To: Design
Subject: Kick-off, hand-controlled flying toy drone

Our toy buyers want an indoor flying toy for children of eight and up that needs no remote. It hovers over a palm or the floor, and rises when a hand comes under it. Children must also be able to launch it, catch it in flight and do tricks with it. We plan 300,000 a year.

Targets
- Mass: 25 g ready to fly.
- Power: one 3.7 V lithium cell, 3.2 W average in hover, 6 minutes of flight per charge.
- Height control: it answers a palm 150 mm below it, and never climbs more than 1 m above the floor. Sideways it may drift.
- Size: it fits a gift tray 170 x 170 mm and 135 mm deep, ready to fly.
- Charging: full within 2 hours from 5 V, by the cable that we already pack. Its USB micro-B plug has a shell of 6.85 x 1.8 mm.
- Safety: EN 71-1, ASTM F963 and IEC 62115. Fingers that touch the toy from the side must not reach moving blades. If something blocks the drive, it must shut off by itself.
- Knocks: it hits walls and furniture on every flight, and must survive falls from 1.5 m onto a hard floor.

Cost
The aim is 5 US dollars ex works, packed. If a function can be had without another motor or sensor, leave that motor or sensor out.

Our shop
We are a plastics toy maker with hand assembly. The tooling budget covers moving side cores in one mould only. The final assembly line has no soldering stations, so anything soldered must arrive finished.

Please come back with a layout, a mass budget and a list of what only samples can settle.

# The design

**What 25 grams and 3.2 watts allow**

A first mass budget comes to about 29 g. The motor takes 5.65 g and the cell 4.2 g. I size the drive for 29 g, or 0.28 N, so that a miss on mass doesn't ground the toy.

Hover power falls as the rotor grows. A 115 mm disc has 0.0104 m² and needs √(0.284³ / (2 x 1.2 x 0.0104)) = 0.96 W in theory, and about twice that at the shaft. An 80 mm rotor would need 115/80 times as much, some 2.7 W. With gear loss and electronics that passes 3.2 W before any heat in the winding. The rotor is therefore 115 mm across, which leaves room for a guard and bumpers inside the 170 mm tray.

**One motor, and a body that may spin**

Four small rotors would hold the body still, but they need four motors, four drivers and a gyroscope. Two coaxial rotors need a second rotor and a reversing gear, and the still body has nothing to steady it. Both work against the cost aim.

I use one rotor and let its reaction turn the body the other way, at an estimated 850 rpm. Most of the body's foam lies in a ring far from the axis, which steadies the toy like a top. Six pitched vanes join the ring to a central pod. Their drag limits the spin, and their pitch turns part of it into lift. Electronics, motor and cell all turn with the body, so no wire crosses a joint.

**Ring, vanes and pod in one piece of foam**

In 0.8 mm polypropylene the vanes alone would weigh 6 x 31 x 40 x 0.8 mm³ x 0.9 g/cm³ = 5.4 g. Expanded polypropylene of 35 g a litre makes the whole body for about 4.8 g, and it springs back after a knock. It is moulded in one piece, in a steam-chest mould of two halves. Density matters: the body holds 0.14 litre, so foam of 100 g a litre would add 9 g.

The ring is 140 mm outside and 124 mm inside, which leaves 4.6 mm beyond the blade tips. Three bumpers bring the largest radius to about 74 mm. Three feet hold the ring and the blades about 4 mm off the floor.

**Five to one between motor and rotor**

Hover takes an estimated 3.5 mN m at the rotor. An 8.5 x 20 mm coreless motor gives 0.77 mN m an ampere. Driving the rotor directly it would need 4.5 A and lose 4.5² x 0.65 = 13 W in its winding of 0.65 ohm, four times the whole budget. It needs a gear.

The rotor turns at about 6,000 x √(29/39) = 5,200 rpm against the body in hover, since it lifts an estimated 39 g at 6,000. That is 1.9 W, or 2.15 W before a gear of 88 %.
- At 3 to 1 the motor draws 1.7 A and loses 1.9 W in its 0.65 ohm. The total is 4.2 W.
- At 5 to 1 it draws 3.5 / (0.77 x 5 x 0.88) = 1.03 A and loses 0.7 W. With 0.15 W for electronics the total is 3.0 W.

So 8 teeth drive 40 at module 0.4, on centres 9.6 mm apart. The pinion is nylon and the gear acetal, both injection moulded. The drive is rated at 4 mN m lasting and 6 mN m at peak. Hover needs 3.5, and a full-power climb 3.5 x 39/29 = 4.7 for a short time.

The rotor shaft is cold headed from stainless wire, with a 2 mm journal in two sintered bronze bushes. Their outer faces are 14.9 mm apart, so 0.04 mm of play lets the blade tips move only about 0.15 mm up or down. Lift presses the gear's hub against the lower bush. At rest the shaft hangs by its head.

**Holding a hard drive in soft foam**

An ABS chassis carries motor, bushes, cell and board. It enters the pod from below, and a polypropylene cap closes it from above. Three 1.4 x 6 screws draw the two together and squeeze the foam 0.3 mm at each end. Three arms on the cap lay 1 mm fins on the vanes. They spread the reaction of 6 mN m over a wide area, where a bare pod might slip.

**Keeping a spinning body in balance**

The motor weighs 5.65 g at 9.6 mm from the axis, or 54 g mm. Opposite stand the cell, 4.2 g at 7.5 mm, and a steel pin of 0.3 g at 66 mm in the ring: 51 g mm together. Small parts have to make up the rest, which a spin test must confirm. Lower down, the lamp in the ring weighs about as much as the sensor across from it.

**A handle that stands still**

For launching and catching, a nylon stick rises 50 mm above its collar, far from the blades. Fixed to the cap it would twist in the fingers, so it plugs into an acetal swivel that turns in the cap's boss. The stick's end stands over a 4.2 mm hole in the board, so that it should clear the electronics if the cap gives a little in a fall. The swivel round it is 5 mm wide and meets the board once the cap gives 3 mm; falls onto the stick must show whether the dome needs ribs. The swivel is the one mould with side cores.

**Seeing the hand**

A 940 nm emitter and a 38 kHz receiver look down from the rear of the ring, outside the blades. The emitter sits in a sleeve open only downward, so its light can't reach the receiver directly. At 7.5 mA the echo from a white floor should end near half a metre. That sets hovering height without another sensor.

**Wires, assembly and service**

Lamp and sensor arrive with their leads soldered. These are glued into grooves under two vanes, and lie inside the ring's wall at blade level. Four keyed plugs press into the board from above, so the final line solders nothing.

The chassis is built up first with bushes, shaft, gear, motor, gear cover, cell and board. It goes up into the foam, then come the last two plugs, the cap and the screws. The rotor is pressed on from below against a pin on the shaft's head, and the stick goes in last. For service, the three screws free the cap; with the plugs pulled, the board lifts out, and the cell peels off its tape.

**Check against the brief**

- Mass 25 g: missed, about 29.3 g with the deep ring. The estimated lift of 39 g leaves a third in hand. Thinner walls on chassis and cap must save what the drop tests allow. They are unlikely to yield 4.3 g, and the grille adds weight again, so I ask the buyer: how far above 25 g may it go?
- 3.7 V and 3.2 W: 3.0 W by the sum above for 29 g. At 29.3 g it is 2.19 W before the gear, 0.71 W in the winding and 0.15 W for electronics, or 3.05 W. That leaves out the motor's no-load current and the loss in its MOSFET, so 3.2 W isn't shown. With the grille it may pass 3.2 W; to be tested with it fitted, and the thinner walls must first save at least the grille's weight.
- 6 minutes: 0.15 Ah / 1.1 A = 8 minutes even at a steady 1.1 A, to be tested.
- Palm at 150 mm, ceiling of 1 m: to be tested over the floor. A sensitive receiver may see a white floor from 0.7 m. Over a dark floor the toy hovers much lower. Over a palm the ceiling is missed: one held 0.9 m up lifts the toy past 0.9 + 0.15 = 1.05 m. May the limit count over the floor only, or is a second sensor, which must find the floor past the hand, worth its cost?
- Tray: met, within a 149 mm circle and 120 mm high.
- Charging: the socket suits the plug. 0.15 Ah at 0.13 A takes 1.2 hours plus the final taper; to be tested.
- Fingers from the side: missed. The ring reaches as low as the trailing edges, 4 mm above the floor. Ending at 7 mm it would save about 0.3 g of foam, but leave 3 mm of them bare. Between the vanes a finger can still reach over the ring and down to the blades. I made them thin polypropylene with blunt tips, but a light grille between the vanes must keep a test finger off them. Its gaps, its height above the blades and its hold in the foam have to be worked out. Its weight and drag eat into what is left in hover, at most 0.15 W, and one gram alone would use that up.
- Launching, catching and tricks: the stick is there for them, but not yet tried by children. From below the blades lie open to a catching hand. Before release I must work out whether the toy standards allow that, or whether the underside needs a grille too.
- Blocked drive: firmware is to hold 2 A and cut off after 0.3 s; to be tested.
- Toy standards, knocks and 1.5 m falls: to be tested.
- Side cores in one mould, no soldering on the final line: met.
- 5 dollars: not costed. One brushed motor, one height sensor, three screws and simple moulds serve it.

The toy drifts with any draught, and a slight wobble from leftover imbalance is likely.

The model that follows has neither the grille nor the thinner walls yet. I hold its release for both, and for the answer on the underside, since all three may alter moulds.

design.py (build123d, millimetres) builds the pieces and their assembly, and ends with product, the parts list, where each made piece names the folder of its shop programs. Its other words: bodies: what moves as one, the first standing still; joins: how the copies of a body hold; joints: a tree, each at 0 in the pose drawn; holds_by: the pair that keeps a setting, or hand, or load; stops: copies that meet at the end of a range; couples: gears, screws, belts and cables; cables: drawn only; order: each copy with the way it comes from, and how far; show: about six seconds of the product at work; yearly: how many are made in a year; spec: the ratings, loads, sizes and flows of such a product; drives: what moves each axis; balances: it walks, flies, swims or balances. Part 1 of 2:

FILE: design.py
"""Hand-controlled flying toy: a spinning foam crown with six vanes over one geared rotor."""

import functools
import math

from build123d import *


# Body, cap, chassis and gear cover have their origin on the axis, level with the soles of the feet.
# Azimuths count anticlockwise from +x. Along a vane, u runs outward and v anticlockwise.
LOW = (Align.CENTER, Align.CENTER, Align.MIN)
HIGH = (Align.CENTER, Align.CENTER, Align.MAX)
SECTORS = 3
SECTOR = 360 / SECTORS
DRAFT = 0.6
SLOPE = math.tan(math.radians(DRAFT))
ABS_WALL, PP_WALL = 0.95, 1
PRESS, GEAR_PRESS, PINION_PRESS = 0.04, 0.03, 0.02  # interference: on the motor, the bushes and the rotor's knurl; on the gear's knurl; on the motor's shaft, between splines
LEAD_IN, GLUE_GAP = 0.3, 0.1

# Foam ring; outlines are (azimuth, z, corner radius)
RING_R, RING_BORE_R = 70, 62
RING_Z, WAIST_Z, BAND_Z, HUMP_Z, PEAK_Z = 4, 14.5, 19.5, 35, 57.5  # the underside is as low as the blades, to keep fingers off them
CROWN_EDGE, SOLE_EDGE = 2.8, 1.2
CROWN = [(222, PEAK_Z + 9, 0), (222, PEAK_Z, 0), (231, PEAK_Z, 5), (235.5, BAND_Z, 4), (306.5, BAND_Z, 8), (322, 41.5, 40), (337.5, PEAK_Z, 6), (342, PEAK_Z, 0), (342, PEAK_Z + 9, 0)]
SOLE = [(179, -3, 0), (179, 0, 0), (186, 0, 11), (190, RING_Z, 1), (288, RING_Z, 1), (292, 0, 11), (299, 0, 0), (299, -3, 0)]
HUMP = [(242, 8.5, 3.5), (242, 17, 3.5), (251.5, 20.3, 6), (260, HUMP_Z, 5), (284, HUMP_Z, 5), (292, 20.3, 6), (301.5, 17, 3.5), (301.5, 8.5, 3.5)]
SPUR = [(262, 27, 3), (274, 40, 20), (284.6, 48, 3), (286.3, 27, 3)]  # closes the tip of the vane above each hump
BUMPER = [(234, 11, 2.6), (234, 18, 2.6), (256.5, 18, 3), (256.5, 11, 3)]
BUMPER_LEAN = 4  # its leading end sinks into the ring
SEAM_AT, SEAM_W, SEAM_DEPTH = 233.3, 0.4, 0.2  # down the band, behind each bumper
HUMP_WALL, SPUR_WALL, BUMPER_WALL = (62.3, 68, 2.3), (60.5, 65, 2), (67.5, 74.5, 2.2)  # inner, outer and edge radius

# Vanes; rows are (u, v and z of the leading edge, v and z of the trailing edge, camber)
VANE_T, VANE_TIP_R, ROOT_BLEND = 4.2, 63.8, 1
HUMP_AT, PEAK_AT = 270, 330
HUMP_VANE = [(16, 3, 54.4, -7, 42, 1.2), (24, 6.2, 55.7, -7.4, 39.5, 1.7), (32, 9.2, 56.4, -7.4, 36, 2.1), (40, 11.6, 55.9, -7.4, 32.5, 2.3),
             (48, 13, 53.1, -7.2, 29, 2.3), (56, 13.6, 48.4, -7, 26, 2), (64, 13.2, 42.2, -6.7, 24, 1.5)]
PEAK_VANE = [(16, 7.5, 54.4, -5, 43.5, 1), (24, 8, 56.5, -5.7, 40.8, 1.2), (32, 9.2, 57.7, -6.2, 38, 1.3), (40, 11.2, 57.4, -6.7, 35.2, 1.3),
             (48, 13.6, 55.5, -7.2, 32.4, 1.3), (56, 15.2, 52.9, -7.7, 29.5, 1.3), (64, 16, 50, -8.1, 26.8, 1.2)]
HUMP_VENTS = [(30, 2), (36.5, 8), (44, 2.5), (43.5, -3), (50.5, 9.5), (57, 3), (57.5, -3)]  # (u, v): marks of the mould's steam vents, on the underside
PEAK_VENTS = [(30.5, -1.5), (42, 4), (43, -3)]
VENT_W, VENT_DEPTH, VENT_PITCH = 0.5, 0.2, 1

# Pod
POD_R, POD_BORE_R, POD_Z, POD_TOP = 21.8, 18.25, 34, 59.5
SQUEEZE, BORE_SQUEEZE = 0.3, 0.4  # of the foam: under a moulding that bears on it, and round the cap and the chassis

# Grooves under the front and the rear vane, into which the wires are glued; they also key the chassis
WIRE_D, WIRE_PITCH, GROOVE_DEPTH = 0.45, 0.5, 0.9
LAMP_WAY = (HUMP_VANE, HUMP_AT, 0, 2)  # vane, its azimuth, v, width
SENSOR_WAY = (PEAK_VANE, PEAK_AT + SECTOR, 4.5, 3.2)
CHAMBER_TOP = 20  # up to here the wires lie deep in the ring's wall, out of reach of the blades
LAMP_CHAMBER, SENSOR_CHAMBER = (64.8, 2.4, 270), (66.8, 10, 92)  # outer radius, width, azimuth

# Trim pin, deep in the peak opposite the motor and level with the centre of gravity
TRIM_AT, TRIM_R, TRIM_Z, TRIM_D, TRIM_L = 210, 66, 32, 2, 12
TRIM_MOUTH = 3.4

# Lamp holder in the front of the ring
LAMP_AT, LAMP_Z = 270, 6.7
HOLDER_W, HOLDER_H, HOLDER_Z, HOLDER_R, HOLDER_FACE_R = 9.6, 7.5, 3.6, 62.4, 70.2
HOLDER_WALL, HOLDER_SIDE = 1.1, 1.6  # round the lamp's legs; in front it is solid, to balance the sensor opposite
LED_D, LED_L, LED_FLANGE_D, LED_FLANGE_H, LED_PITCH, LED_LEG = 3, 4.3, 3.8, 1, 2.54, 1.8  # T-1 lamp, legs cropped
LAMP_SEAT_R = HOLDER_FACE_R - 0.2 - LED_L  # the lamp lies just inside the face

# Infrared shroud in the rear of the ring; with its parts it weighs as much as the lamp opposite
SENSOR_AT, SHROUD_R = 94, 65.8
SHROUD_L, SHROUD_W, SHROUD_H = 15.2, 7.3, HOLDER_Z + HOLDER_H - RING_Z
SHROUD_ROOF = SHROUD_H - ABS_WALL  # emitter and receiver are glued up against it
SLEEVE_BORE, CRADLE_WALL, LEG_HOLE, EMITTER_LEG = 3.9, 1.1, 1, 2.6
EMITTER_V, RECEIVER_V = (SLEEVE_BORE + 0.2 - SHROUD_L) / 2 + ABS_WALL, 5
RECEIVER_W, RECEIVER_L, RECEIVER_H, RECEIVER_LENS, RECEIVER_LEG = 5, 6.95, 2.8, 4, 2  # Minicast case, legs cropped
WIRE_SLOT, WIRE_SLOT_AT = (4.2, 1.1), (-0.4, -0.6)

# Cap
ARM_AT = PEAK_AT
CAP_R, CAP_Z, CAP_TOP = POD_BORE_R + BORE_SQUEEZE, 55.5, 59.9
BOSS_D, BOSS_BORE, BOSS_Z, BOSS_TOP = 7.2, 5.2, 59.5, 68
GATE_POCKET = (1.4, 2, 0.4)  # keeps the gate's scar clear of the collar
DOME = [(CAP_R - 0.9, 57.3), (12, 59.8), (5.8, 61.5)]  # (r, z) of its upper face
SLOTS = [[(8.5, 0.8), (16.3, 0.8), (15.7, 4.4), (8.3, 2.6)],  # (u, v), either side of the middle of a sector; the hood stands in place of the first
         [(8.4, 5.7), (15.3, 5.9), (14.2, 8.4), (7.6, 6.3)], [(9.4, 7.9), (13.5, 9.5), (11.6, 11.7), (8.7, 8.5)]]
ARM_W, ARM_FOOT_Z = 4.6, 46
ARM = [(12.5, 58.6, 0), (12.5, 62.3, 0), (16, 62.3, 2), (19.3, 64, 1.5), (24.7, 61.7, 1.8), (27, ARM_FOOT_Z, 0), (22.3, ARM_FOOT_Z, 0), (22, POD_TOP - SQUEEZE, 0), (CAP_R - 0.4, POD_TOP - SQUEEZE, 0), (CAP_R - 0.45, 57, 0)]
ARM_ROOM = [(CAP_R + 0.05, ARM_FOOT_Z - 1, 0), (CAP_R + 0.25, 63, 0), (24, 61.1, 1), (26.3, ARM_FOOT_Z - 1, 0)]
BLOCK_W = 6
BLOCK = [(7, 60.6, 0), (8, 62.9, 1), (14, 62.9, 1), (14.6, 58.2, 0)]
FIN = [(22.9, -3.4, 1), (50.5, -2.6, 1.2), (46, 2, 4), (22.9, 3.5, 1)]  # (u, v, corner radius)
FIN_LIFT = VANE_T / 2 + PP_WALL / 2 - 0.05
HOOD = (10.6, 5.2, 61)  # round the charging socket: width, depth, top
HOOD_STEP = (7.4, 2.6, 59.7)

# Stick and its swivel, whose head is the collar
STICK_TOP, STICK_D, STICK_NECK_D = 120, 3.5, 2.8
COLLAR_D, COLLAR_H, GRIP_D, GRIP_L = 7, 1.1, 3.4, 6.5
SWIVEL_PLAY, SWIVEL_FLOAT = 0.2, 0.4
CLIP_GROOVE, CLIP_D, CLIP_T, CLIP_LAND = 4, 9, 0.7, 1.2  # E-clip DIN 6799
SPIGOT_D, SPIGOT_L, SOCKET_PLAY = 3.1, 6, 0.1  # the stick tapers to this in its socket
PRONG_D, PRONG_SLOT, PRONG_L = 2.5, 0.95, 5.8  # its split end, which clicks in and pulls out at 4 to 7 N
BARB, BARB_W, BARB_L, BARB_GAP = 0.35, 1, 1.2, 0.15
RECESS_R, RECESS_L = 1.7, 0.5  # in the swivel's end, for the barbs
STICK_Z = BOSS_TOP + SWIVEL_FLOAT + COLLAR_H  # the toy hangs from it, on the clip
SWIVEL_L = STICK_Z - BOSS_Z + CLIP_T + CLIP_LAND

# Gear pair, 5 to 1; it stays in mesh with the centres 0.1 off either way
MODULE, PINION_TEETH, GEAR_TEETH, SHIFT, BACKLASH, TIP_ROOM = 0.4, 8, 40, 0.5, 0.1, 0.14
MOTOR_Y = -MODULE * (PINION_TEETH + GEAR_TEETH) / 2
PINION_Z, PINION_W, PINION_TIP_R = 24.6, 3.2, 2.12
GEAR_TIP_R = MODULE * (GEAR_TEETH / 2 + 1 - SHIFT)
PINION_ROOT_R, GEAR_ROOT_R = (-MOTOR_Y - tip - TIP_ROOM for tip in (GEAR_TIP_R, PINION_TIP_R))
GEAR_HUB_D, GEAR_HUB_L, GEAR_RIM_Z, GEAR_W, GEAR_WEB = 4, 4, 1.2, 2.2, 1

# Rotor shaft, a headed pin with two steps, and its bearings
JOURNAL_D, GEAR_SEAT_D, ROTOR_SEAT_D = 2, 1.7, 1.5  # each knurl passes freely through what sits above it
SHAFT_Z, HEAD_D, HEAD_H, END_FLOAT = 14, 3.2, 0.6, 0.4
BUSH_D, BUSH_L, BUSH_FLANGE_D, BUSH_FLANGE_H, BUSH_PLAY = 3.5, 3, 4.5, 0.5, 0.04

# Coreless motor 8.5 x 20
MOTOR_D, MOTOR_L, MOTOR_SHAFT_D, MOTOR_SHAFT_L, MOTOR_NOSE_D, MOTOR_LEAD_D = 8.5, 20, 1, 5, 3, 0.8
SPLINES, SPLINE_H, SPLINE_L = 8, 0.04, 2.4  # straight knurl under the pinion

# Chassis, drawn with the motor toward -y and the cell toward +y
MOTOR_AT = 30  # as fitted, under the widest slots of the cap
DRIVE_TURN = MOTOR_AT + 90
FLOOR_Z, FLOOR_R, FLANGE_R, RIM_TOP = 28.6, 11.3, 20, 36.4
MOTOR_Z = FLOOR_Z + ABS_WALL
SLEEVE_D, SLEEVE_TOP, SOCKET_TOP = 5.6, 42.5, 37.5
HEAD_Z = SLEEVE_TOP + BUSH_FLANGE_H  # at rest the shaft hangs by its head; in flight the gear's hub bears on the lower bush
GEAR_Z = FLOOR_Z - BUSH_FLANGE_H - END_FLOAT - GEAR_HUB_L
SEAT_L = 2.8  # the length over which a seat grips, without draft
MOTOR_RIB = 0.3  # height of the six crush ribs that steady the motor above its seat
CRUSH = 0.06  # how far a crush rib stands into the motor or a bush
STOP_U, STOP_L, STOP_GAP = 12.2, 2.4, 0.4  # foot of the cap's rib that keeps the motor in its socket
SCREW_R, SCREW_D, SCREW_L, SCREW_HOLE, PILOT_D = 14.9, 1.4, 6, 1.7, 1.1
TOWER_D, TOWER_BORE, POST_D = 5.4, 3, 3.2
VENT_R, VENT_SLOT, VENTS = 14.5, (4.8, 1.5), (2, 168, 179, 190, 228, 239, 301, 312, 351)  # too narrow for the stick
KEY_R = 16.5  # the rib behind the cell reaches into a notch of the board
SHIELD, SHIELD_R, SHIELD_AT, SHIELD_TOP = (1.3, 7.4), 17.4, 102, 49.2  # wall behind the pod's rear slot, at its azimuth as fitted
BRACE, BRACE_AT = (1.6, 6.4), (-13.35, 8.2)  # wall behind the front slot; it carries the board under the charging socket

# Cell 701522, with its protection board
CELL_L, CELL_T, CELL_H, CELL_Y, CELL_Z, CELL_LEAD_D = 24, 7, 15, 4, 33.6, 0.8
TAPE, PAD = (11, 9, 0.5), (22, 6, 2)  # on its inner face; on its top, under the board's pins
CELL_WALL_L, CELL_WALL_TOP = 11, 43

# Gear cover
COVER_Z, COVER_R, LOBE_R, COVER_DRAFT, COVER_WALL = 22.3, 9.8, 3.7, 3.2, 0.8
LATCH_R, LATCH_W, LATCH_BARB, LATCH_GAP, LATCH_SLOT, LATCH_PLAY = 10.2, 4.4, 0.45, 1.2, 1.8, 0.2
LATCH_Z = 24.6  # where the slits beside it end

# Main board and what stands on it
BOARD_R, BOARD_T, BOARD_Z = 17.3, 0.8, 53.4
BOARD_TOP = BOARD_Z + BOARD_T
SWITCH_Y, SWITCH, SWITCH_PITCH, SWITCH_HOLE, LEVER, LEVER_TRAVEL = -7.7, (8.5, 3.7, 3.5), 2.5, 0.9, (2, 1.5, 5), 2
USB_Y, USB, USB_MOUTH = -12.9, (7.5, 2.5, 6.5), (6.9, 1.85)  # USB micro-B
USB_PINS = [(-1.3, 0.22), (-0.65, -0.78), (0, 0.22), (0.65, -0.78), (1.3, 0.22)]
USB_LEG_X, USB_PIN_HOLE, USB_LEG_HOLE = 3.575, 0.44, 1.35
CENTRE_HOLE = 4.2  # clears the stick's end when the cap gives; through it and the swivel a pin backs the shaft while the rotor is pressed on

# Wire sockets on top of the board, Molex Pico-EZmate: each plug is pressed in from above, and its wires leave toward -y
PORT_PITCH, PORT_ENDS, PORT_BACK, PORT_FRONT, PORT_H, PORT_WALL, PORT_FLOOR = 1.2, 3, 2, 2.5, 1.4, 0.5, 0.3
PLUG_TOP, PLUG_GRIP, PLUG_WIRE_Z = 1.65, 0.06, 1  # the grip is its friction lock
PORTS = {"Cell": (3, 7.6, 6.8, 90, DRIVE_TURN), "Motor": (2, -7.6, -7.6, 90, DRIVE_TURN), "Lamp": (2, 7.9, -10.6, 0, 0), "Sensor": (5, -3.3, 9.2, 180, 0)}  # ways, x, y, angle; all turned about the axis
NOTCHES = [(MOTOR_AT, 8, 0, 5.6), (DRIVE_TURN, 13.4, 6.8, 4.2), (LAMP_AT, 16.2, 0.2, 2.6), (SENSOR_WAY[1], 15, 4.7, 3.6),  # (azimuth, u, v, width): the leads come up through them
           (MOTOR_AT + 180, KEY_R - 0.2, 0, 1.6)]

# Rotor; rows as for the vanes, with the thickness last. The trailing edges reach down to the level of the ring's underside; the feet keep them 4 off the floor
ROTOR_AT, ROTOR_Z = 133, 12.5
HUB_D, HUB_H = 5, 7
BLADE = [(1, -1.2, 3.3, 1.2, 2, 0.1, 1.6), (8, -2.2, 2.8, 5.6, -0.5, 0.5, 1.2), (16, -2.5, 2.3, 11.2, -4.2, 0.9, 0.9), (25, -2.8, 1.8, 15, -7.4, 1.2, 0.8),
         (33, -3.1, 1.4, 15.8, -8, 1.3, 0.8), (42, -3.8, 1.1, 12.8, -6.5, 1.1, 0.8), (51, -4.7, 0.8, 8.4, -4.1, 0.8, 0.8), (57.5, -4.2, 0.3, 4, -2.4, 0.4, 0.8)]
TIP_CORNER = 2.5  # blunt, for the fingers


def polar(r, azimuth, z=0):
    return Vector(r * math.cos(math.radians(azimuth)), r * math.sin(math.radians(azimuth)), z)


def rounded_outline(corners):
    """A face through corners (x, y, radius)."""
    with BuildSketch(mode=Mode.PRIVATE) as outline:
        Polygon(*[corner[:2] for corner in corners], align=None)
        for x, y, radius in corners:
            if radius:
                fillet(outline.vertices().sort_by_distance((x, y, 0))[0], radius)
    return outline.face()


def radial_prism(corners):
    """An outline on the unrolled ring, carried radially through its wall."""
    middle = (min(c[0] for c in corners) + max(c[0] for c in corners)) / 2
    flat = rounded_outline([(RING_R * math.radians(azimuth - middle), z, radius) for azimuth, z, radius in corners])
    steps = [k / 16 for k in range(17)]
    ends = []
    for x in (25, 80):
        edges = []
        for edge in flat.outer_wire().edges():
            points = [(x, x * math.tan(p.X / RING_R), p.Y) for p in edge.positions(steps)]
            ways = [Vector(0, x * (edge % t).X / RING_R / math.cos((edge @ t).X / RING_R) ** 2, (edge % t).Y) * edge.length for t in (0, 1)]
            edges.append(Edge.make_spline(points, ways, parameters=steps, scale=False))
        ends.append(Wire(edges))
    return Solid.make_loft(ends, ruled=True).rotate(Axis.Z, middle)


def rim_edges(wall):
    """The edges where the outline meets the inside and the outside of a curved wall."""
    sides = {e for f in wall.faces() if f.geom_type in (GeomType.CYLINDER, GeomType.CONE) for e in f.edges()}
    cuts = {e for f in wall.faces() if f.geom_type not in (GeomType.CYLINDER, GeomType.CONE) for e in f.edges()}
    return [e for e in wall.edges() if e in sides and e in cuts]


def ring_wall(corners, inner, outer, edge):
    """A stretch of curved wall with rounded edges."""
    outline = radial_prism(corners)
    with BuildPart() as wall:
        Cylinder(outer, PEAK_Z, align=LOW)
        Cylinder(inner, PEAK_Z, align=LOW, mode=Mode.SUBTRACT)
        add(outline, mode=Mode.INTERSECT)
        fillet(rim_edges(wall.part), edge)
    return wall.part


def crown():
    """The ring with its three peaks and three feet."""
    gaps = [radial_prism(CROWN), radial_prism(SOLE)]
    with BuildPart() as ring:
        with BuildSketch(Plane.XZ):
            Polygon((RING_BORE_R, 0), (RING_R - 0.5, 0), (RING_R, WAIST_Z), (RING_R - 0.5, PEAK_Z), (RING_BORE_R, PEAK_Z), align=None)
        revolve()
        with PolarLocations(0, SECTORS):
            add(gaps, mode=Mode.SUBTRACT)
        fillet([e for e in rim_edges(ring.part) if e.center().Z > WAIST_Z], CROWN_EDGE)
        fillet([e for e in rim_edges(ring.part) if e.center().Z < RING_Z + 0.1], SOLE_EDGE)
    return ring.part


def camber_line(row):
    """The middle line of one section of a vane or blade, from its -v to its +v edge."""
    left, right = (Vector(end) for end in sorted([row[1:3], row[3:5]]))
    return Edge.make_three_point_arc(left, (left + right) / 2 + (right - left).normalized().rotate(Axis.Z, 90) * row[5], right)


def height(row, v, lift):
    """z at v of the surface that lies lift above a section's camber line."""
    line = camber_line(row)
    return line.arc_center.Y + math.sqrt((line.radius + lift) ** 2 - (v - line.arc_center.X) ** 2)


def aerofoil(rows, thicknesses):
    """A cambered plate with round edges, along +x."""
    with BuildPart() as plate:
        for row, thickness in zip(rows, thicknesses):
            with BuildSketch(Plane.YZ.offset(row[0])):
                SlotArc(camber_line(row), thickness)
        loft()
    return plate.part


def beneath(rows, lift, left, right, flare=0):
    """All that lies under the surface lift above a vane's camber lines, from v = left to right."""
    with BuildPart() as room:
        for row in rows:
            arc = [(v, height(row, v, lift)) for v in (left, (left + right) / 2, right)]
            with BuildSketch(Plane.YZ.offset(row[0])):
                with BuildLine():
                    ThreePointArc(*arc)
                    Polyline(arc[2], (right + flare * arc[2][1], -1), (left - flare * arc[0][1], -1), arc[0])
                make_face()
        loft()
    return room.part


def vane(rows, vents):
    plate = aerofoil(rows, [VANE_T] * len(rows))
    underside = max(plate.faces(), key=lambda face: -face.area * face.normal_at().Z)
    marks = []
    for u, v in vents:
        for step in (-VENT_PITCH, 0, VENT_PITCH):
            point, normal = underside.find_intersection_points(Axis((u + step, v, 0), (0, 0, 1)))[0]
            marks.append(Plane(point + normal * (5 - VENT_DEPTH), x_dir=normal, z_dir=normal.cross(Vector(0, 1, 0))))
    with BuildPart() as part:
        add(plate)
        Cylinder(VANE_TIP_R, POD_TOP + 5, align=LOW, mode=Mode.INTERSECT)
        with Locations(*marks):
            Cylinder(5, VENT_W, mode=Mode.SUBTRACT)
    return part.part


def groove(rows, azimuth, v, width):
    """Up the pod's wall, along a vane's underside and down the inside of the ring."""
    room = beneath(rows, GROOVE_DEPTH - VANE_T / 2, v - width / 2, v + width / 2)
    with BuildPart() as way:
        add(room, rotation=(0, 0, azimuth))
        Cylinder(RING_BORE_R + GROOVE_DEPTH + 0.1, POD_TOP, align=LOW, mode=Mode.INTERSECT)
    return way.part


def trim_well():
    """Leads up from the ring's underside, and grips the pin at its end."""
    grip = (TRIM_D - SQUEEZE) / 2
    with BuildPart() as well:
        with BuildSketch(Plane.XZ):
            Polygon((0, RING_Z - 1), (TRIM_MOUTH / 2, RING_Z - 1), (TRIM_D / 2 + 0.2, TRIM_Z - 1), (grip + 0.05, TRIM_Z), (grip, TRIM_Z + TRIM_L), (0, TRIM_Z + TRIM_L), align=None)
        revolve()
    return well.part


def band_seam():
    """A fine groove that follows the band's drafted face."""
    with BuildPart() as seam:
        with BuildSketch(Plane.XZ):
            Polygon((-0.4, RING_Z - 1), (1, RING_Z - 1), (1, BAND_Z + 2), (0, BAND_Z), (0, WAIST_Z), align=None)
        extrude(amount=SEAM_W / 2, both=True)
    return seam.part


@functools.cache
def make_body():
    ring = crown()
    walls = [ring_wall(HUMP, *HUMP_WALL), ring_wall(SPUR, *SPUR_WALL), ring_wall(BUMPER, *BUMPER_WALL).rotate(Axis(polar(RING_R, BUMPER[0][0]), (0, 0, 1)), BUMPER_LEAN)]
    vanes = {HUMP_AT: vane(HUMP_VANE, HUMP_VENTS), PEAK_AT: vane(PEAK_VANE, PEAK_VENTS)}
    grooves = [groove(*LAMP_WAY), groove(*SENSOR_WAY)]
    well, seam, notch_top = trim_well(), band_seam(), HOLDER_Z + HOLDER_H
    with BuildPart() as body:
        with Locations((0, 0, POD_Z)):
            Cylinder(POD_R, POD_TOP - POD_Z, align=LOW)
        fillet(body.edges().sort_by(Axis.Z)[0], 1.5)
        chamfer(body.edges().sort_by(Axis.Z)[-1], 0.5)
        for azimuth, plate in vanes.items():
            with PolarLocations(0, SECTORS, azimuth):
                add(plate)
        roots = [e for e in body.edges() if e.geom_type == GeomType.BSPLINE and all(abs(math.hypot(p.X, p.Y) - POD_R) < 0.01 for p in e.positions([0, 0.5, 1]))]
        fillet(roots, ROOT_BLEND)
        with BuildSketch(Plane.XZ):
            Polygon((0, POD_Z - 1), (POD_BORE_R + 1.5, POD_Z - 1), (POD_BORE_R, POD_Z + 0.5), (POD_BORE_R, POD_TOP - 0.4), (POD_BORE_R + 1.4, POD_TOP + 1), (0, POD_TOP + 1), align=None)
        revolve(mode=Mode.SUBTRACT)
        add(ring)
        for wall in walls:
            with PolarLocations(0, SECTORS):
                add(wall)
        add(grooves, mode=Mode.SUBTRACT)
        with PolarLocations(SHROUD_R, 1, LAMP_AT):
            Box(12, HOLDER_W - 2 * SQUEEZE, notch_top, align=LOW, mode=Mode.SUBTRACT)
        with PolarLocations(SHROUD_R, 1, SENSOR_AT):
            Box(12, SHROUD_L - 2 * SQUEEZE, notch_top, align=LOW, mode=Mode.SUBTRACT)
        for r, width, azimuth in (LAMP_CHAMBER, SENSOR_CHAMBER):
            with PolarLocations(r, 1, azimuth):
                Box(r - RING_BORE_R + 1, width, CHAMBER_TOP, align=(Align.MAX, Align.CENTER, Align.MIN), mode=Mode.SUBTRACT)
        with PolarLocations(TRIM_R, 1, TRIM_AT):
            add(well, mode=Mode.SUBTRACT)
        with PolarLocations(RING_R - SEAM_DEPTH, SECTORS, SEAM_AT):
            add(seam, mode=Mode.SUBTRACT)
    return body.part


def make_trim_pin():
    with BuildPart() as pin:
        Cylinder(TRIM_D / 2, TRIM_L, align=LOW)
        chamfer(pin.edges().filter_by(GeomType.CIRCLE), TRIM_D / 10)
    return pin.part


def drafted_rib(corners, width, edge=0):
    """An outline in the plane of u and z, as a rib that narrows upward."""
    outline = rounded_outline(corners)
    low, high = min(c[1] for c in corners) - 0.1, max(c[1] for c in corners) + 0.1
    top = width - 2 * SLOPE * (high - low)
    with BuildPart() as rib:
        with BuildSketch(Plane.XZ):
            add(outline)
        extrude(amount=width, both=True)
        with BuildSketch(Plane.YZ):
            Polygon((-width / 2, low), (width / 2, low), (top / 2, high), (-top / 2, high), align=None)
        extrude(amount=RING_R, mode=Mode.INTERSECT)
        if edge:
            back = {e for face in rib.faces() if face.normal_at().Z > 0.1 for e in face.edges()}
            fillet([e for e in back if abs(e.center().Y) > top / 2 - 0.1], edge)
    return rib.part


def arm_with_fin():
    """Reaches over the pod's rim, and lays a fin on the vane that takes the motor's torque."""
    rib = drafted_rib(ARM, ARM_W, 0.7)
    under, over = (beneath(PEAK_VANE, FIN_LIFT + side * PP_WALL / 2, -4, 4.5) for side in (-1, 1))
    middle = beneath(PEAK_VANE, FIN_LIFT, -4.5, 5)
    plan = rounded_outline(FIN)
    with BuildPart() as fin:
        extrude(plan, POD_TOP + 5, dir=(0, 0, 1))
        add(over, mode=Mode.INTERSECT)
        add(under, mode=Mode.SUBTRACT)
    with BuildPart() as arm:
        add(rib)
        with BuildPart(mode=Mode.SUBTRACT):
            add(middle)
            split(bisect_by=Plane.YZ.offset(POD_R - 1))
        add(fin.part)
    return arm.part


def cap_rooms(more=0):
    """The hollows under one arm: in its block, round its screw post and in its leg. more widens them."""
    roof, top = ARM[1][1] - PP_WALL + more, BLOCK[1][1] - PP_WALL + more
    block = [(BLOCK[0][0] + 0.3 - more, 57, 0), (BLOCK[1][0] + 0.6 - more, top, 0), (BLOCK[2][0] - 0.8 + more, top, 0), (BLOCK[2][0] - 0.6 + more, 57, 0)]
    neck = [(11, 56, 0), (11.1, roof, 0), (CAP_R - 1.1 + more, roof, 0), (CAP_R - 1 + more, 56, 0)]
    leg = [(u + more * (1 if u > POD_R else -1), z + more, radius) for u, z, radius in ARM_ROOM]
    return [drafted_rib(corners, width - 2 * (PP_WALL - more)) for corners, width in ((block, BLOCK_W), (neck, ARM_W - 0.2), (leg, ARM_W))]


def motor_stop():
    """Hangs from the dome and the rim, through the board's notch, to just above the motor's can"""
    foot = MOTOR_Z + MOTOR_L + STOP_GAP
    corners = [(STOP_U, foot), (STOP_U + STOP_L, foot), (DOME[0][0] + 0.3, CAP_Z + 0.2), (DOME[0][0] + 0.3, DOME[0][1] - 0.6), (STOP_U - 0.2, DOME[1][1] - 0.6)]
    return mirror(drafted_rib([(u, -z, 0) for u, z in corners], PP_WALL + 0.1), Plane.XY)


def cap_openings():
    """Cooling slots, and the ways for the switch's lever and the charging plug."""
    slots = [rounded_outline([(u, side * v, 0.3) for u, v in corners[::side]]).rotate(Axis.Z, HUMP_AT + k * SECTOR)
             for k in range(SECTORS) for side in (-1, 1) for corners in (SLOTS if k else SLOTS[1:])]
    with BuildSketch() as openings:
        add(slots)
        with Locations((0, SWITCH_Y)):
            RectangleRounded(LEVER[0] + LEVER_TRAVEL + 1, LEVER[1] + 1, 0.4)
        with Locations((0, USB_Y)):
            RectangleRounded(USB[0] + 0.8, USB[1] + 0.8, 0.5)
    return openings.sketch


@functools.cache
def make_cap():
    arm, block, rooms, openings = arm_with_fin(), drafted_rib(BLOCK, BLOCK_W, 0.6), cap_rooms(), cap_openings()
    under = [(r, z - PP_WALL - 0.05) for r, z in DOME]
    stop, seat = motor_stop(), DOME[2][1]
    with BuildPart() as cap:
        with BuildSketch(Plane.XZ):
            with BuildLine():
                ThreePointArc(*DOME)
                Polyline(DOME[2], (5.5, seat + 0.6), (4.5, seat + 0.6), (4.2, seat + 1.2), (BOSS_D / 2 + 0.06, seat + 1.2), (BOSS_D / 2, BOSS_TOP), (BOSS_BORE / 2 + 0.1, BOSS_TOP), (BOSS_BORE / 2, BOSS_TOP - LEAD_IN),
                         (BOSS_BORE / 2 + SLOPE * (BOSS_TOP - BOSS_Z), BOSS_Z + LEAD_IN), (BOSS_BORE / 2 + LEAD_IN, BOSS_Z), (BOSS_D / 2, BOSS_Z), (BOSS_D / 2 + 0.3, seat - 0.3), (5, seat - 0.3), under[2])
                ThreePointArc(*under[::-1])
                Polyline(under[0], (DOME[0][0] + 0.03, CAP_Z), (CAP_R - LEAD_IN, CAP_Z), (CAP_R - 0.05, CAP_Z + 0.6), (CAP_R, CAP_TOP), (DOME[0][0] + 0.05, CAP_TOP), DOME[0])
            make_face()
        revolve()
        # hood of the charging socket, with its step and two lugs
        with BuildSketch(Plane.XY.offset(HOOD[2])):
            with Locations((0, USB_Y)):
                RectangleRounded(HOOD[0], HOOD[1], 0.8)
        extrude(until=Until.PREVIOUS)
        with BuildSketch(Plane.XY.offset(HOOD_STEP[2])):
            with Locations((0, USB_Y - HOOD[1] / 2 - HOOD_STEP[1] / 2 + 0.3)):
                RectangleRounded(*HOOD_STEP[:2], 0.4)
        extrude(amount=-2.4)
        with Locations((0, USB_Y + HOOD[1] / 2 - 0.8, HOOD[2])):
            with GridLocations(HOOD[0] - 1.2, 0, 2, 1):
                Cone(0.55, 0.45, 0.6, align=LOW)
        with PolarLocations(0, SECTORS, ARM_AT):
            add([arm, block])
            add(rooms, mode=Mode.SUBTRACT)
        add(stop, rotation=(0, 0, MOTOR_AT))
        extrude(openings, BOSS_TOP, dir=(0, 0, 1), mode=Mode.SUBTRACT)
        with Locations((0, (BOSS_D + BOSS_BORE) / 4, BOSS_TOP)):
            Box(*GATE_POCKET, align=HIGH, mode=Mode.SUBTRACT)
        # screw posts, which hold the board down
        post_h = ARM[1][1] - PP_WALL / 2 - BOARD_TOP
        with Locations((0, 0, BOARD_TOP)):
            with PolarLocations(SCREW_R, SECTORS, ARM_AT):
                Cone(POST_D / 2, POST_D / 2 + SLOPE * post_h, post_h, align=LOW)
                Cone(PILOT_D / 2, PILOT_D / 2 - SLOPE * post_h, post_h - PP_WALL / 2, align=LOW, mode=Mode.SUBTRACT)
                Cone(PILOT_D / 2 + LEAD_IN, PILOT_D / 2, LEAD_IN, align=LOW, mode=Mode.SUBTRACT)
    return cap.part


def make_stick():
    """Its origin is level with the top of the collar."""
    top, catch = STICK_TOP - STICK_Z, RECESS_L - SWIVEL_L - BARB_GAP
    r, end = PRONG_D / 2, catch - BARB_L
    with BuildPart() as stick:
        with BuildSketch(Plane.XZ):
            add(rounded_outline([(0, end, 0), (r - 0.1, end, 0), (r, end + 0.2, 0), (r, -SPIGOT_L, 0), (SPIGOT_D / 2, -SPIGOT_L, 0), (STICK_D / 2, 0, 0),
                                 (STICK_NECK_D / 2, top - GRIP_L, 0), (GRIP_D / 2 + 0.1, top - GRIP_L, 0.2), (GRIP_D / 2 + 0.1, top - GRIP_L + 0.9, 0),
                                 (GRIP_D / 2, top - GRIP_L + 1.1, 0), (GRIP_D / 2, top, 1.3), (0, top, 0)]))
        revolve()
        with BuildPart():
            with BuildSketch(Plane.XZ):
                Polygon((0, end), (r - 0.1, end), (r + BARB, catch - 0.3), (r + BARB, catch - 0.25), (r, catch), (0, catch), align=None)
            revolve()
            with Locations((0, 0, end)):
                Box(2 * PRONG_D, BARB_W, BARB_L, align=LOW, mode=Mode.INTERSECT)
        with BuildSketch(Plane.XZ):
            with Locations((0, end)):
                SlotOverall(2 * PRONG_L, PRONG_SLOT, rotation=90)
        extrude(amount=STICK_D, both=True, mode=Mode.SUBTRACT)
    return stick.part


def socket_profile():
    """(r, z) of the swivel's bore, from its mouth down."""
    mouth, floor, bore = ((d + SOCKET_PLAY) / 2 for d in (STICK_D, SPIGOT_D, PRONG_D))
    return [(mouth + 0.2, 0), (mouth, -LEAD_IN), (floor, -SPIGOT_L), (bore + 0.1, -SPIGOT_L), (bore + 0.04, -SPIGOT_L - LEAD_IN), (bore, RECESS_L - SWIVEL_L),
            (RECESS_R, RECESS_L - SWIVEL_L), (RECESS_R + 0.03, -SWIVEL_L)]


def make_swivel():
    """Turns in the cap's boss, between its collar and a clip; the stick plugs into it. Its origin is at its top."""
    r, groove, seat = (BOSS_BORE - SWIVEL_PLAY) / 2, BOSS_Z - STICK_Z, BOSS_Z - STICK_Z - CLIP_T
    outside = [(r - 0.15, -SWIVEL_L, 0), (r, LEAD_IN - SWIVEL_L, 0), (r, seat, 0), (CLIP_GROOVE / 2, seat, 0), (CLIP_GROOVE / 2, groove + 0.05, 0), (r, groove + 0.05, 0),
               (r, -COLLAR_H, 0), (COLLAR_D / 2, -COLLAR_H, 0), (COLLAR_D / 2, 0, 0.4)]
    with BuildPart() as swivel:
        with BuildSketch(Plane.XZ):
            add(rounded_outline([*((r, z, 0) for r, z in socket_profile()), *outside]))
        revolve()
    return swivel.part


def make_clip():
    with BuildPart() as clip:
        with BuildSketch():
            Circle(CLIP_D / 2)
            Circle(CLIP_GROOVE / 2, mode=Mode.SUBTRACT)
            Polygon((0, 0), (1.1, -1.67), (CLIP_D / 2, -1.9), (CLIP_D / 2, 1.9), (1.1, 1.67), align=None, mode=Mode.SUBTRACT)
            for side in (-1, 1):
                SlotArc(Edge.make_three_point_arc(*(polar(2.3, side * azimuth) for azimuth in (98, 120, 142))), 1.6, mode=Mode.SUBTRACT)
        extrude(amount=CLIP_T)
    return clip.part


def make_rotor():
    tip, leading, trailing = BLADE[-1][0], BLADE[-1][1] - 0.6, BLADE[-1][3] + 1.4
    plan = rounded_outline([(0, -10, 0), (tip - 8, -10, 0), (tip - 0.1, leading + 0.8, TIP_CORNER), (tip - 0.1, trailing - 1.6, TIP_CORNER), (tip - 10, 20, 0), (0, 20, 0)])
    blade = aerofoil(BLADE, [row[6] for row in BLADE]) & extrude(plan, 10, both=True)
    with BuildPart() as rotor:
        with BuildSketch(Plane.XZ):
            add(rounded_outline([(0, 0, 0), (HUB_D / 2, 0, 1.2), (HUB_D / 2 - 0.3, HUB_H, 0), (0, HUB_H, 0)]))
        revolve()
        with PolarLocations(0, 2):
            add(blade)
        with Locations((0, 0, HUB_H)):
            CounterSinkHole((ROTOR_SEAT_D - PRESS) / 2, ROTOR_SEAT_D / 2 + 0.2, ROTOR_Z + HUB_H - SHAFT_Z, 60)
    return rotor.part


def gear_outline(teeth, shift, root_r, tip_r):
    """Involute teeth of 20 degrees, one of them on +x."""
    pitch_r, pressure = MODULE * teeth / 2, math.radians(20)
    base_r = pitch_r * math.cos(pressure)
    thickness = MODULE * (math.pi / 2 + 2 * shift * math.tan(pressure)) - BACKLASH / 2

    def half_angle(r):
        angle = math.acos(min(base_r / r, 1))
        return math.degrees(thickness / (2 * pitch_r) + math.tan(pressure) - pressure - math.tan(angle) + angle)

    radii = [root_r + (tip_r - root_r) * k / 6 for k in range(7)]
    with BuildSketch() as outline:
        with BuildLine():
            for k in range(teeth):
                middle, step = 360 * k / teeth, 360 / teeth
                rising, falling = ([polar(r, middle + side * half_angle(r)) for r in radii] for side in (-1, 1))
                Spline(*rising)
                ThreePointArc(rising[-1], polar(tip_r, middle), falling[-1])
                Spline(*falling[::-1])
                ThreePointArc(falling[0], polar(root_r, middle + step / 2), polar(root_r, middle + step - half_angle(root_r)))
        make_face()
    return outline.sketch


def make_pinion():
    teeth = gear_outline(PINION_TEETH, SHIFT, PINION_ROOT_R, PINION_TIP_R)
    with BuildPart() as pinion:
        extrude(teeth, PINION_W, dir=(0, 0, 1))
        Cylinder((MOTOR_SHAFT_D - PINION_PRESS) / 2, PINION_W, align=LOW, mode=Mode.SUBTRACT)
        with Locations((0, 0, PINION_W)):
            Cone((MOTOR_SHAFT_D - PINION_PRESS) / 2, MOTOR_SHAFT_D / 2 + 0.12, LEAD_IN, align=HIGH, mode=Mode.SUBTRACT)
    return pinion.part


def make_main_gear():
    """Pressed up the shaft until the lead-in of its bore seats on the journal's shoulder."""
    teeth = gear_outline(GEAR_TEETH, -SHIFT, GEAR_ROOT_R, GEAR_TIP_R)
    recess, bore = (GEAR_W - GEAR_WEB) / 2, (GEAR_SEAT_D - GEAR_PRESS) / 2
    with BuildPart() as gear:
        with BuildSketch(Plane.XY.offset(GEAR_RIM_Z)):
            add(teeth)
        extrude(amount=GEAR_W)
        with Locations((0, 0, GEAR_RIM_Z), (0, 0, GEAR_RIM_Z + GEAR_W - recess)):
            Cylinder(GEAR_ROOT_R - 1.2, recess, align=LOW, mode=Mode.SUBTRACT)
        Cylinder(GEAR_HUB_D / 2, GEAR_HUB_L, align=LOW)
        fillet([e for e in gear.edges().filter_by(GeomType.CIRCLE) if abs(e.center().Z - GEAR_RIM_Z - GEAR_W / 2) < GEAR_W / 2 - 0.1], 0.3)
        with Locations((0, 0, GEAR_HUB_L)):
            CounterSinkHole(bore, bore + LEAD_IN, GEAR_HUB_L, 90)
    return gear.part


def shaft_profile():
    """(r, z) from the rotor's end up to the head."""
    rotor, gear, journal = ROTOR_SEAT_D / 2, GEAR_SEAT_D / 2, JOURNAL_D / 2
    step, head = ROTOR_Z + HUB_H + 0.5 - SHAFT_Z, HEAD_Z - SHAFT_Z
    shoulder = GEAR_Z + GEAR_HUB_L - LEAD_IN + GEAR_PRESS / 2 - SHAFT_Z
    return [(0, 0), (rotor - 0.2, 0), (rotor, LEAD_IN), (rotor, step), (gear, step + LEAD_IN), (gear, shoulder), (journal, shoulder + journal - gear), (journal, head - 0.1), (journal + 0.1, head),
            (HEAD_D / 2, head), (HEAD_D / 2, head + HEAD_H - 0.2), (HEAD_D / 2 - 0.2, head + HEAD_H), (0, head + HEAD_H)]


def make_shaft():
    """Knurled under the rotor and the gear; the knurls are drawn smooth"""
    with BuildPart() as shaft:
        with BuildSketch(Plane.XZ):
            Polygon(*shaft_profile(), align=None)
        revolve()
    return shaft.part


def make_bush():
    with BuildPart() as bush:
        Cylinder(BUSH_D / 2, BUSH_L - BUSH_FLANGE_H, align=HIGH)
        chamfer(bush.edges().sort_by(Axis.Z)[0], 0.2)
        Cylinder(BUSH_FLANGE_D / 2, BUSH_FLANGE_H, align=LOW)
        with Locations((0, 0, BUSH_FLANGE_H)):
            CounterSinkHole((JOURNAL_D + BUSH_PLAY) / 2, JOURNAL_D / 2 + 0.2, BUSH_L, 90)
    return bush.part


def make_motor_can():
    with BuildPart() as can:
        Cylinder(MOTOR_D / 2, MOTOR_L, align=HIGH)
        fillet(can.edges().group_by(Axis.Z)[-1], 0.4)
        Cylinder(MOTOR_NOSE_D / 2, 0.5, align=LOW)
        with Locations((0, 0, -MOTOR_L)):
            Cylinder(MOTOR_D / 2 - 0.5, 0.8, mode=Mode.SUBTRACT)  # the rear cap lies inside the rim
        with Locations((0, 0, 0.5)):
            Hole(MOTOR_SHAFT_D / 2 + 0.03, MOTOR_L - 1.5)
    return can.part


def make_motor_shaft():
    with BuildPart() as shaft:
        with Locations((0, 0, MOTOR_SHAFT_L)):
            Cylinder(MOTOR_SHAFT_D / 2, MOTOR_SHAFT_L + MOTOR_L - 3, align=HIGH)
        chamfer(shaft.edges().group_by(Axis.Z)[-1], 0.1)
        with BuildSketch(Plane.XY.offset(MOTOR_SHAFT_L - 0.4)):
            with PolarLocations(MOTOR_SHAFT_D / 2 - SPLINE_H, SPLINES):
                RegularPolygon(2 * SPLINE_H, 4)
        extrude(amount=-SPLINE_L)
    return shaft.part


def dish_profile(lift):
    """(r, z) of the chassis's floor, lift above its underside."""
    return [(0, FLOOR_Z + lift), (FLOOR_R - 0.28 * lift, FLOOR_Z + lift), (CAP_R - 0.85 - 0.28 * lift, POD_Z + SQUEEZE - ABS_WALL + lift)]


def chassis_openings():
    """Holes in the floor for the pinion, the cover's latches and the cooling air."""
    with BuildSketch() as openings:
        with Locations((0, MOTOR_Y)):
            Circle(PINION_TIP_R + 0.4)
        with GridLocations(2 * (LATCH_R + 0.05) - LATCH_SLOT, 0, 2, 1):
            Rectangle(LATCH_SLOT, LATCH_W + 0.4)
        for azimuth in VENTS:
            with PolarLocations(VENT_R, 1, azimuth):
                SlotOverall(*VENT_SLOT)
    return openings.sketch


@functools.cache
def make_chassis():
    seat = POD_Z + SQUEEZE
    outside, inside, openings = dish_profile(0), dish_profile(ABS_WALL), chassis_openings()
    tower_h, socket_h = BOARD_Z - FLOOR_Z, SOCKET_TOP - MOTOR_Z
    motor_r, bush_r = (MOTOR_D - PRESS) / 2, (BUSH_D - PRESS) / 2
    with BuildPart() as rib:
        Cone(0.5 + SLOPE * socket_h, 0.5, socket_h, align=LOW)
        chamfer(rib.edges().sort_by(Axis.Z)[-1], LEAD_IN)
    with BuildPart() as chassis:
        # what stands on the floor: cell pocket, walls behind the slots of the pod, towers with their ribs, bearing sleeve
        with BuildSketch(Plane.XY.offset(FLOOR_Z)):
            with Locations((0, CELL_Y - TAPE[2] + 0.1)):
                Rectangle(CELL_WALL_L, 1.25, align=(Align.CENTER, Align.MAX))
        extrude(amount=CELL_WALL_TOP - FLOOR_Z, taper=DRAFT)
        with BuildSketch(Plane.XY.offset(FLOOR_Z)):
            with Locations((0, CELL_Y + CELL_T / 2 - 0.5)):
                with GridLocations(CELL_WALL_L - 2, 0, 2, 1):
                    Rectangle(1.15, CELL_T + 1)
        extrude(amount=CELL_Z - FLOOR_Z, taper=DRAFT)
        with BuildSketch(Plane.XY.offset(FLOOR_Z)):
            with Locations((CELL_L / 2 + 1.15, CELL_Y + CELL_T / 2)):
                Rectangle(1.2, CELL_T / 2)
        extrude(amount=SOCKET_TOP - FLOOR_Z, taper=DRAFT)
        with BuildSketch(Plane.XY.offset(FLOOR_Z)):
            with Locations(BRACE_AT):
                Rectangle(*BRACE)
        extrude(amount=tower_h, taper=DRAFT)
        with BuildSketch(Plane.XY.offset(FLOOR_Z)):
            with PolarLocations(SHIELD_R, 1, SHIELD_AT - DRIVE_TURN):
                Rectangle(*SHIELD)
        extrude(amount=SHIELD_TOP - FLOOR_Z, taper=DRAFT)
        with BuildSketch(Plane.XY.offset(FLOOR_Z)):
            with PolarLocations(BOARD_R + 0.45, SECTORS, ARM_AT):
                Rectangle(1.9, 1.6)
        extrude(amount=BOARD_TOP - FLOOR_Z, taper=DRAFT)
        with Locations((0, 0, BOARD_Z)):
            Cylinder(BOARD_R + 0.1, BOARD_T, align=LOW, mode=Mode.SUBTRACT)
        with Locations((0, 0, FLOOR_Z)):
            with PolarLocations(SCREW_R, SECTORS, ARM_AT):
                Cone(TOWER_D / 2, TOWER_D / 2 - SLOPE * tower_h, tower_h, align=LOW)
            Cone(SLEEVE_D / 2, SLEEVE_D / 2 - SLOPE * (SLEEVE_TOP - FLOOR_Z), SLEEVE_TOP - FLOOR_Z, align=LOW)
        with BuildSketch(Plane.XZ):
            Polygon(*dish_profile(ABS_WALL / 2), (FLANGE_R, seat - ABS_WALL / 2), (FLANGE_R, 0), (0, 0), align=None)
        revolve(mode=Mode.SUBTRACT)
        # dish, with the flange under the foam and the rim in its bore
        with BuildSketch(Plane.XZ):
            Polygon(*outside, (FLANGE_R, seat - ABS_WALL), (FLANGE_R, seat), (CAP_R, seat), (CAP_R - 0.04, RIM_TOP - 0.8), (CAP_R - 0.4, RIM_TOP), (inside[2][0] + 0.05, RIM_TOP), *inside[::-1], align=None)
        revolve()
        for _, azimuth, v, width in (LAMP_WAY, SENSOR_WAY):
            with BuildSketch(Plane.XY.offset(seat).rotated((0, 0, azimuth - DRIVE_TURN))):
                with Locations((math.sqrt((CAP_R + 0.45) ** 2 - v ** 2), v)):
                    Rectangle(1.6, width + SQUEEZE)
            extrude(amount=2.5, taper=5)
        # motor socket
        with BuildSketch(Plane.XY.offset(FLOOR_Z)):
            with Locations((0, MOTOR_Y)):
                Circle(MOTOR_D / 2 + MOTOR_RIB + ABS_WALL + 0.15)
            with Locations((0, MOTOR_Y / 3)):
                Rectangle(1.4, 2.6)
        extrude(amount=SOCKET_TOP - FLOOR_Z, taper=DRAFT)
        with BuildSketch(Plane.XZ.offset(-MOTOR_Y)):
            Polygon((0, MOTOR_Z), (motor_r, MOTOR_Z), (motor_r, MOTOR_Z + SEAT_L), (motor_r + MOTOR_RIB - 0.1, MOTOR_Z + SEAT_L + 0.4), (motor_r + MOTOR_RIB, SOCKET_TOP), (0, SOCKET_TOP), align=None)
        revolve(axis=Axis((0, MOTOR_Y, 0), (0, 0, 1)), mode=Mode.SUBTRACT)
        with Locations((0, MOTOR_Y, MOTOR_Z)):
            with PolarLocations(MOTOR_D / 2 + 0.5 - CRUSH, 6):
                add(rib.part)
        # a seat for a bush at each end of the sleeve
        with BuildSketch(Plane.XZ):
            Polygon((0, FLOOR_Z), (bush_r + 0.2, FLOOR_Z), (bush_r, FLOOR_Z + LEAD_IN), (bush_r, FLOOR_Z + SEAT_L), (bush_r - 0.3, FLOOR_Z + SEAT_L), (bush_r - 0.15, SLEEVE_TOP - SEAT_L),
                    (bush_r, SLEEVE_TOP - SEAT_L), (bush_r, SLEEVE_TOP - LEAD_IN), (bush_r + 0.2, SLEEVE_TOP), (0, SLEEVE_TOP), align=None)
        revolve(mode=Mode.SUBTRACT)
        with Locations((0, 0, FLOOR_Z + 0.5), (0, 0, SLEEVE_TOP - SEAT_L - 0.2)):
            with PolarLocations(BUSH_D / 2 + 0.3 - CRUSH, 3):
                Cylinder(0.3, SEAT_L - 0.3, align=LOW)
        with Locations((0, 0, FLOOR_Z)):
            with PolarLocations(SCREW_R, SECTORS, ARM_AT):
                Cone(TOWER_BORE / 2 + SLOPE * (tower_h - 3), TOWER_BORE / 2, tower_h - ABS_WALL, align=LOW, mode=Mode.SUBTRACT)
                Cylinder(SCREW_HOLE / 2, tower_h, align=LOW, mode=Mode.SUBTRACT)
        with Locations((0, (KEY_R + BOARD_R + 0.3) / 2, BOARD_Z)):
            Box(1.1, BOARD_R + 0.3 - KEY_R, BOARD_T, align=LOW)
        extrude(openings, RIM_TOP, dir=(0, 0, 1), mode=Mode.SUBTRACT)
    return chassis.part


def cover_outline(inset):
    """Round the gear and the pinion."""
    lean = math.degrees(math.asin((COVER_R - LOBE_R) / MOTOR_Y))
    wide = [polar(COVER_R - inset, azimuth) for azimuth in (lean, 90, 180 - lean)]
    narrow = [polar(LOBE_R - inset, azimuth) + (0, MOTOR_Y) for azimuth in (180 - lean, 270, lean)]
    with BuildSketch() as outline:
        with BuildLine():
            ThreePointArc(*wide)
            Line(wide[2], narrow[0])
            ThreePointArc(*narrow)
            Line(narrow[2], wide[0])
        make_face()
    return outline.sketch


def make_gear_cover():
    outside, inside = cover_outline(0), cover_outline(COVER_WALL)
    catch, lean = MOTOR_Z + LATCH_PLAY, math.tan(math.radians(COVER_DRAFT))
    foot, neck = LATCH_R + lean * (COVER_Z - catch), LATCH_R
    latch = drafted_rib([(foot - PP_WALL, COVER_Z, 0), (foot, COVER_Z, 0), (neck, catch, 0), (neck + LATCH_BARB, catch + 0.05, 0), (neck + LATCH_BARB, catch + 0.4, 0),
                         (neck - 0.2, catch + 1.6, 0), (neck - PP_WALL + 0.05, catch + 1.6, 0)], LATCH_W)
    with BuildPart() as cover:
        with BuildSketch(Plane.XY.offset(FLOOR_Z)):
            add(outside)
        extrude(amount=COVER_Z - FLOOR_Z, taper=COVER_DRAFT)
        with BuildSketch(Plane.XY.offset(FLOOR_Z)):
            add(inside)
        extrude(amount=COVER_Z + COVER_WALL - FLOOR_Z, taper=COVER_DRAFT, mode=Mode.SUBTRACT)
        fillet(cover.edges().group_by(Axis.Z)[1], 0.3)
        with BuildSketch(Plane.XY.offset(LATCH_Z)):
            Rectangle(3 * COVER_R, LATCH_W + 2 * LATCH_GAP)
        extrude(amount=FLOOR_Z - COVER_Z, taper=-COVER_DRAFT, mode=Mode.SUBTRACT)
        Hole(GEAR_SEAT_D / 2 + 0.4)
        with PolarLocations(0, 2):
            add(latch)
    return cover.part


def make_cell():
    with BuildPart() as cell:
        Box(CELL_L, CELL_T, CELL_H, align=(Align.CENTER, Align.MIN, Align.MIN))
        fillet(cell.edges().filter_by(Axis.X), 1.5)
        fillet(cell.faces().filter_by(Axis.X).edges(), 0.6)
    return cell.part


def foam_pad(length, width, thickness):
    with BuildPart() as pad:
        with BuildSketch():
            RectangleRounded(length, width, 1.5)
        extrude(amount=thickness)
    return pad.part


def make_tape():
    return foam_pad(*TAPE)


def make_pad():
    return foam_pad(*PAD)


def pin_row(ways):
    return [PORT_PITCH * (k - (ways - 1) / 2) for k in range(ways)]


def board_holes():
    """(x, y, diameter) of the screw holes, the centre hole and the holes for pins."""
    holes = [(*tuple(polar(SCREW_R, ARM_AT + k * SECTOR))[:2], SCREW_HOLE) for k in range(SECTORS)] + [(0, 0, CENTRE_HOLE)]
    holes += [(k * SWITCH_PITCH, SWITCH_Y, SWITCH_HOLE) for k in (-1, 0, 1)]
    return holes + [(x, USB_Y + y, USB_PIN_HOLE) for x, y in USB_PINS] + [(side * USB_LEG_X, USB_Y, USB_LEG_HOLE) for side in (-1, 1)]


def board_outline():
    with BuildSketch() as outline:
        Circle(BOARD_R)
        for azimuth, u, v, width in NOTCHES:
            with Locations(Rot(0, 0, azimuth) * Pos(u, v)):
                RectangleRounded(BOARD_R, width, 0.5, align=(Align.MIN, Align.CENTER), mode=Mode.SUBTRACT)
    return outline.sketch


def make_board():
    outline = board_outline()
    with BuildPart() as board:
        extrude(outline, BOARD_T, dir=(0, 0, 1))
        for x, y, d in board_holes():
            with Locations((x, y)):
                Hole(d / 2)
    return board.part

def make_switch_body():
    with BuildPart() as body:
        Box(*SWITCH, align=LOW)
        with Locations((0, 0, SWITCH[2])):
            Box(LEVER[0] + LEVER_TRAVEL, LEVER[1] + 0.2, 1, align=HIGH, mode=Mode.SUBTRACT)
        with GridLocations(SWITCH_PITCH, 0, 3, 1):
            Box(0.6, 0.4, 2.4, align=HIGH)
    return body.part


def make_switch_lever():
    with BuildPart() as lever:
        Box(LEVER[0], LEVER[1], LEVER[2] + 1, align=LOW)
        fillet(lever.edges().group_by(Axis.Z)[-1], 0.2)
    return lever.part


def make_usb_socket():
    with BuildPart() as socket:
        with BuildSketch() as shell:
            Rectangle(*USB[:2])
            chamfer(shell.vertices().group_by(Axis.Y)[0], 0.9)
        extrude(amount=USB[2])
        with BuildSketch(Plane.XY.offset(USB[2])) as mouth:
            Rectangle(*USB_MOUTH)
            chamfer(mouth.vertices().group_by(Axis.Y)[0], 0.75)
            with Locations((0, 0.3)):
                Rectangle(5, 0.6, mode=Mode.SUBTRACT)
        extrude(amount=-3.5, mode=Mode.SUBTRACT)
        with Locations(*USB_PINS):
            Box(0.25, 0.2, 1.5, align=HIGH)
        with GridLocations(2 * USB_LEG_X, 0, 2, 1):
            Box(0.3, 0.9, 1.5, align=HIGH)
    return socket.part


def make_socket(ways):
    """A tray with a blade for each way. Its mouth is at +z; the gap for the wires keys the plug."""
    width, depth = PORT_PITCH * (ways - 1) + PORT_ENDS, PORT_BACK + PORT_FRONT
    with BuildPart() as socket:
        with Locations((0, PORT_BACK - depth / 2)):
            Box(width, depth, PORT_H, align=LOW)
        with Locations((0, PORT_BACK - depth / 2, PORT_FLOOR)):
            Box(width - 2 * PORT_WALL, depth - 2 * PORT_WALL, PORT_H, align=LOW, mode=Mode.SUBTRACT)
        with Locations((0, -PORT_FRONT, PORT_FLOOR + 0.2)):
            Box(PORT_PITCH * ways - 0.2, 3 * PORT_WALL, PORT_H, align=LOW, mode=Mode.SUBTRACT)
        with Locations(*[(x, PORT_BACK - 1.1) for x in pin_row(ways)]):
            Box(0.2, 0.8, PORT_H - 0.2, align=LOW)
    return socket.part


def make_plug(ways):
    """In its socket's coordinates."""
    width, depth = PORT_PITCH * (ways - 1) + PORT_ENDS, PORT_BACK + PORT_FRONT
    with BuildPart() as plug:
        with Locations((0, PORT_BACK - depth / 2, PORT_FLOOR)):
            Box(width - 2 * PORT_WALL + PLUG_GRIP, depth - 2 * PORT_WALL, PLUG_TOP - PORT_FLOOR, align=LOW)
        with Locations((0, PORT_WALL - PORT_FRONT, PORT_FLOOR + 0.2)):
            Box(PORT_PITCH * ways - 0.3, 2 * PORT_WALL, PLUG_TOP - PORT_FLOOR - 0.2, align=LOW)
        with Locations(*[(x, PORT_BACK - 1.1) for x in pin_row(ways)]):
            Box(0.2, 0.8, PORT_H, align=LOW, mode=Mode.SUBTRACT)
    return plug.part


def make_led(leg):
    with BuildPart() as led:
        Cylinder(LED_D / 2, LED_L, align=LOW)
        fillet(led.edges().sort_by(Axis.Z)[-1], LED_D / 2 - 0.05)
        Cylinder(LED_FLANGE_D / 2, LED_FLANGE_H, align=HIGH)
        with GridLocations(LED_PITCH, 0, 2, 1):
            Box(0.5, 0.5, LED_FLANGE_H + leg, align=HIGH)
    return led.part


def make_lamp_holder():
    """Its origin is on the lamp's axis, in the outer face; +z points outward and +y up."""
    depth, seat = HOLDER_FACE_R - HOLDER_R, HOLDER_FACE_R - LAMP_SEAT_R
    middle = HOLDER_Z + HOLDER_H / 2 - LAMP_Z
    with BuildPart() as holder:
        with BuildSketch(Plane.XY.offset(-depth)):
            with Locations((0, middle)):
                RectangleRounded(HOLDER_W, HOLDER_H, 0.6)
        extrude(amount=depth, taper=DRAFT)
        with BuildSketch(Plane.XY.offset(-depth)):
            with Locations((0, middle)):
                RectangleRounded(HOLDER_W - 2 * HOLDER_SIDE, HOLDER_H - 2 * HOLDER_WALL, 0.3)
        extrude(amount=depth - seat, taper=DRAFT, mode=Mode.SUBTRACT)
        # behind the lamp the wires go up through a notch
        with BuildSketch(Plane.XY.offset(-depth)):
            Rectangle(LAMP_CHAMBER[1] + 0.2, HOLDER_H, align=(Align.CENTER, Align.MIN))
        extrude(amount=LAMP_CHAMBER[0] - HOLDER_R, taper=DRAFT, mode=Mode.SUBTRACT)
        CounterSinkHole((LED_D + GLUE_GAP) / 2, LED_FLANGE_D / 2, depth)
        with Locations((0, 0, -seat)):
            Cone(LED_D / 2 + 0.2, (LED_D + GLUE_GAP) / 2, LEAD_IN, align=LOW, mode=Mode.SUBTRACT)
    return holder.part


def make_shroud():
    """The emitter sits in a sleeve that is open only downward, the receiver in a cradle beside it. Black glue fills the holes in the roof"""
    sleeve_r, cradle_l = SHROUD_L / 2 + EMITTER_V, RECEIVER_L + 0.1
    with BuildPart() as shroud:
        with BuildSketch(Plane.XY.offset(SHROUD_H)):
            with Locations((0, EMITTER_V)):
                Circle(sleeve_r)
        extrude(amount=-SHROUD_H, taper=DRAFT)
        with BuildSketch(Plane.XY.offset(SHROUD_H)):
            with Locations((0, SHROUD_L / 2)):
                RectangleRounded(SHROUD_W, SHROUD_L - sleeve_r, 0.4, align=(Align.CENTER, Align.MAX))
        extrude(amount=-ABS_WALL, taper=DRAFT)
        with BuildSketch(Plane.XY.offset(SHROUD_ROOF)):
            with Locations((0, (SHROUD_L - cradle_l) / 2 - 0.4)):
                with GridLocations(RECEIVER_W + 0.05 + CRADLE_WALL, 0, 2, 1):
                    Rectangle(CRADLE_WALL, cradle_l - 0.8)
        extrude(amount=-RECEIVER_H, taper=DRAFT)
        with BuildSketch(Plane.XZ.offset(-EMITTER_V)):
            Polygon((0, 0), (SLEEVE_BORE / 2 + 0.25, 0), (SLEEVE_BORE / 2 + 0.06, LEAD_IN), (SLEEVE_BORE / 2, SHROUD_ROOF), (0, SHROUD_ROOF), align=None)
        revolve(axis=Axis((0, EMITTER_V, 0), (0, 0, 1)), mode=Mode.SUBTRACT)
        with BuildSketch(Plane.XY.offset(SHROUD_ROOF)):
            with Locations((0, EMITTER_V)):
                with GridLocations(0, LED_PITCH, 1, 2):
                    Circle(LEG_HOLE / 2)
            with Locations(WIRE_SLOT_AT):
                SlotOverall(*WIRE_SLOT)
        extrude(amount=ABS_WALL, mode=Mode.SUBTRACT)
    return shroud.part


def make_receiver():
    """It lies on its face, with the lens down and the legs toward -y."""
    with BuildPart() as receiver:
        Sphere(RECEIVER_LENS / 2)
        split(bisect_by=Plane.XY, keep=Keep.BOTTOM)
        with Locations((0, (RECEIVER_W - RECEIVER_L) / 2)):
            Box(RECEIVER_W, RECEIVER_L, RECEIVER_H, align=LOW)
        with Locations((0, RECEIVER_W / 2 - RECEIVER_L, RECEIVER_H / 2)):
            with GridLocations(LED_PITCH, 0, 3, 1):
                Box(0.5, RECEIVER_LEG, 0.4, align=(Align.CENTER, Align.MAX, Align.CENTER))
    return receiver.part
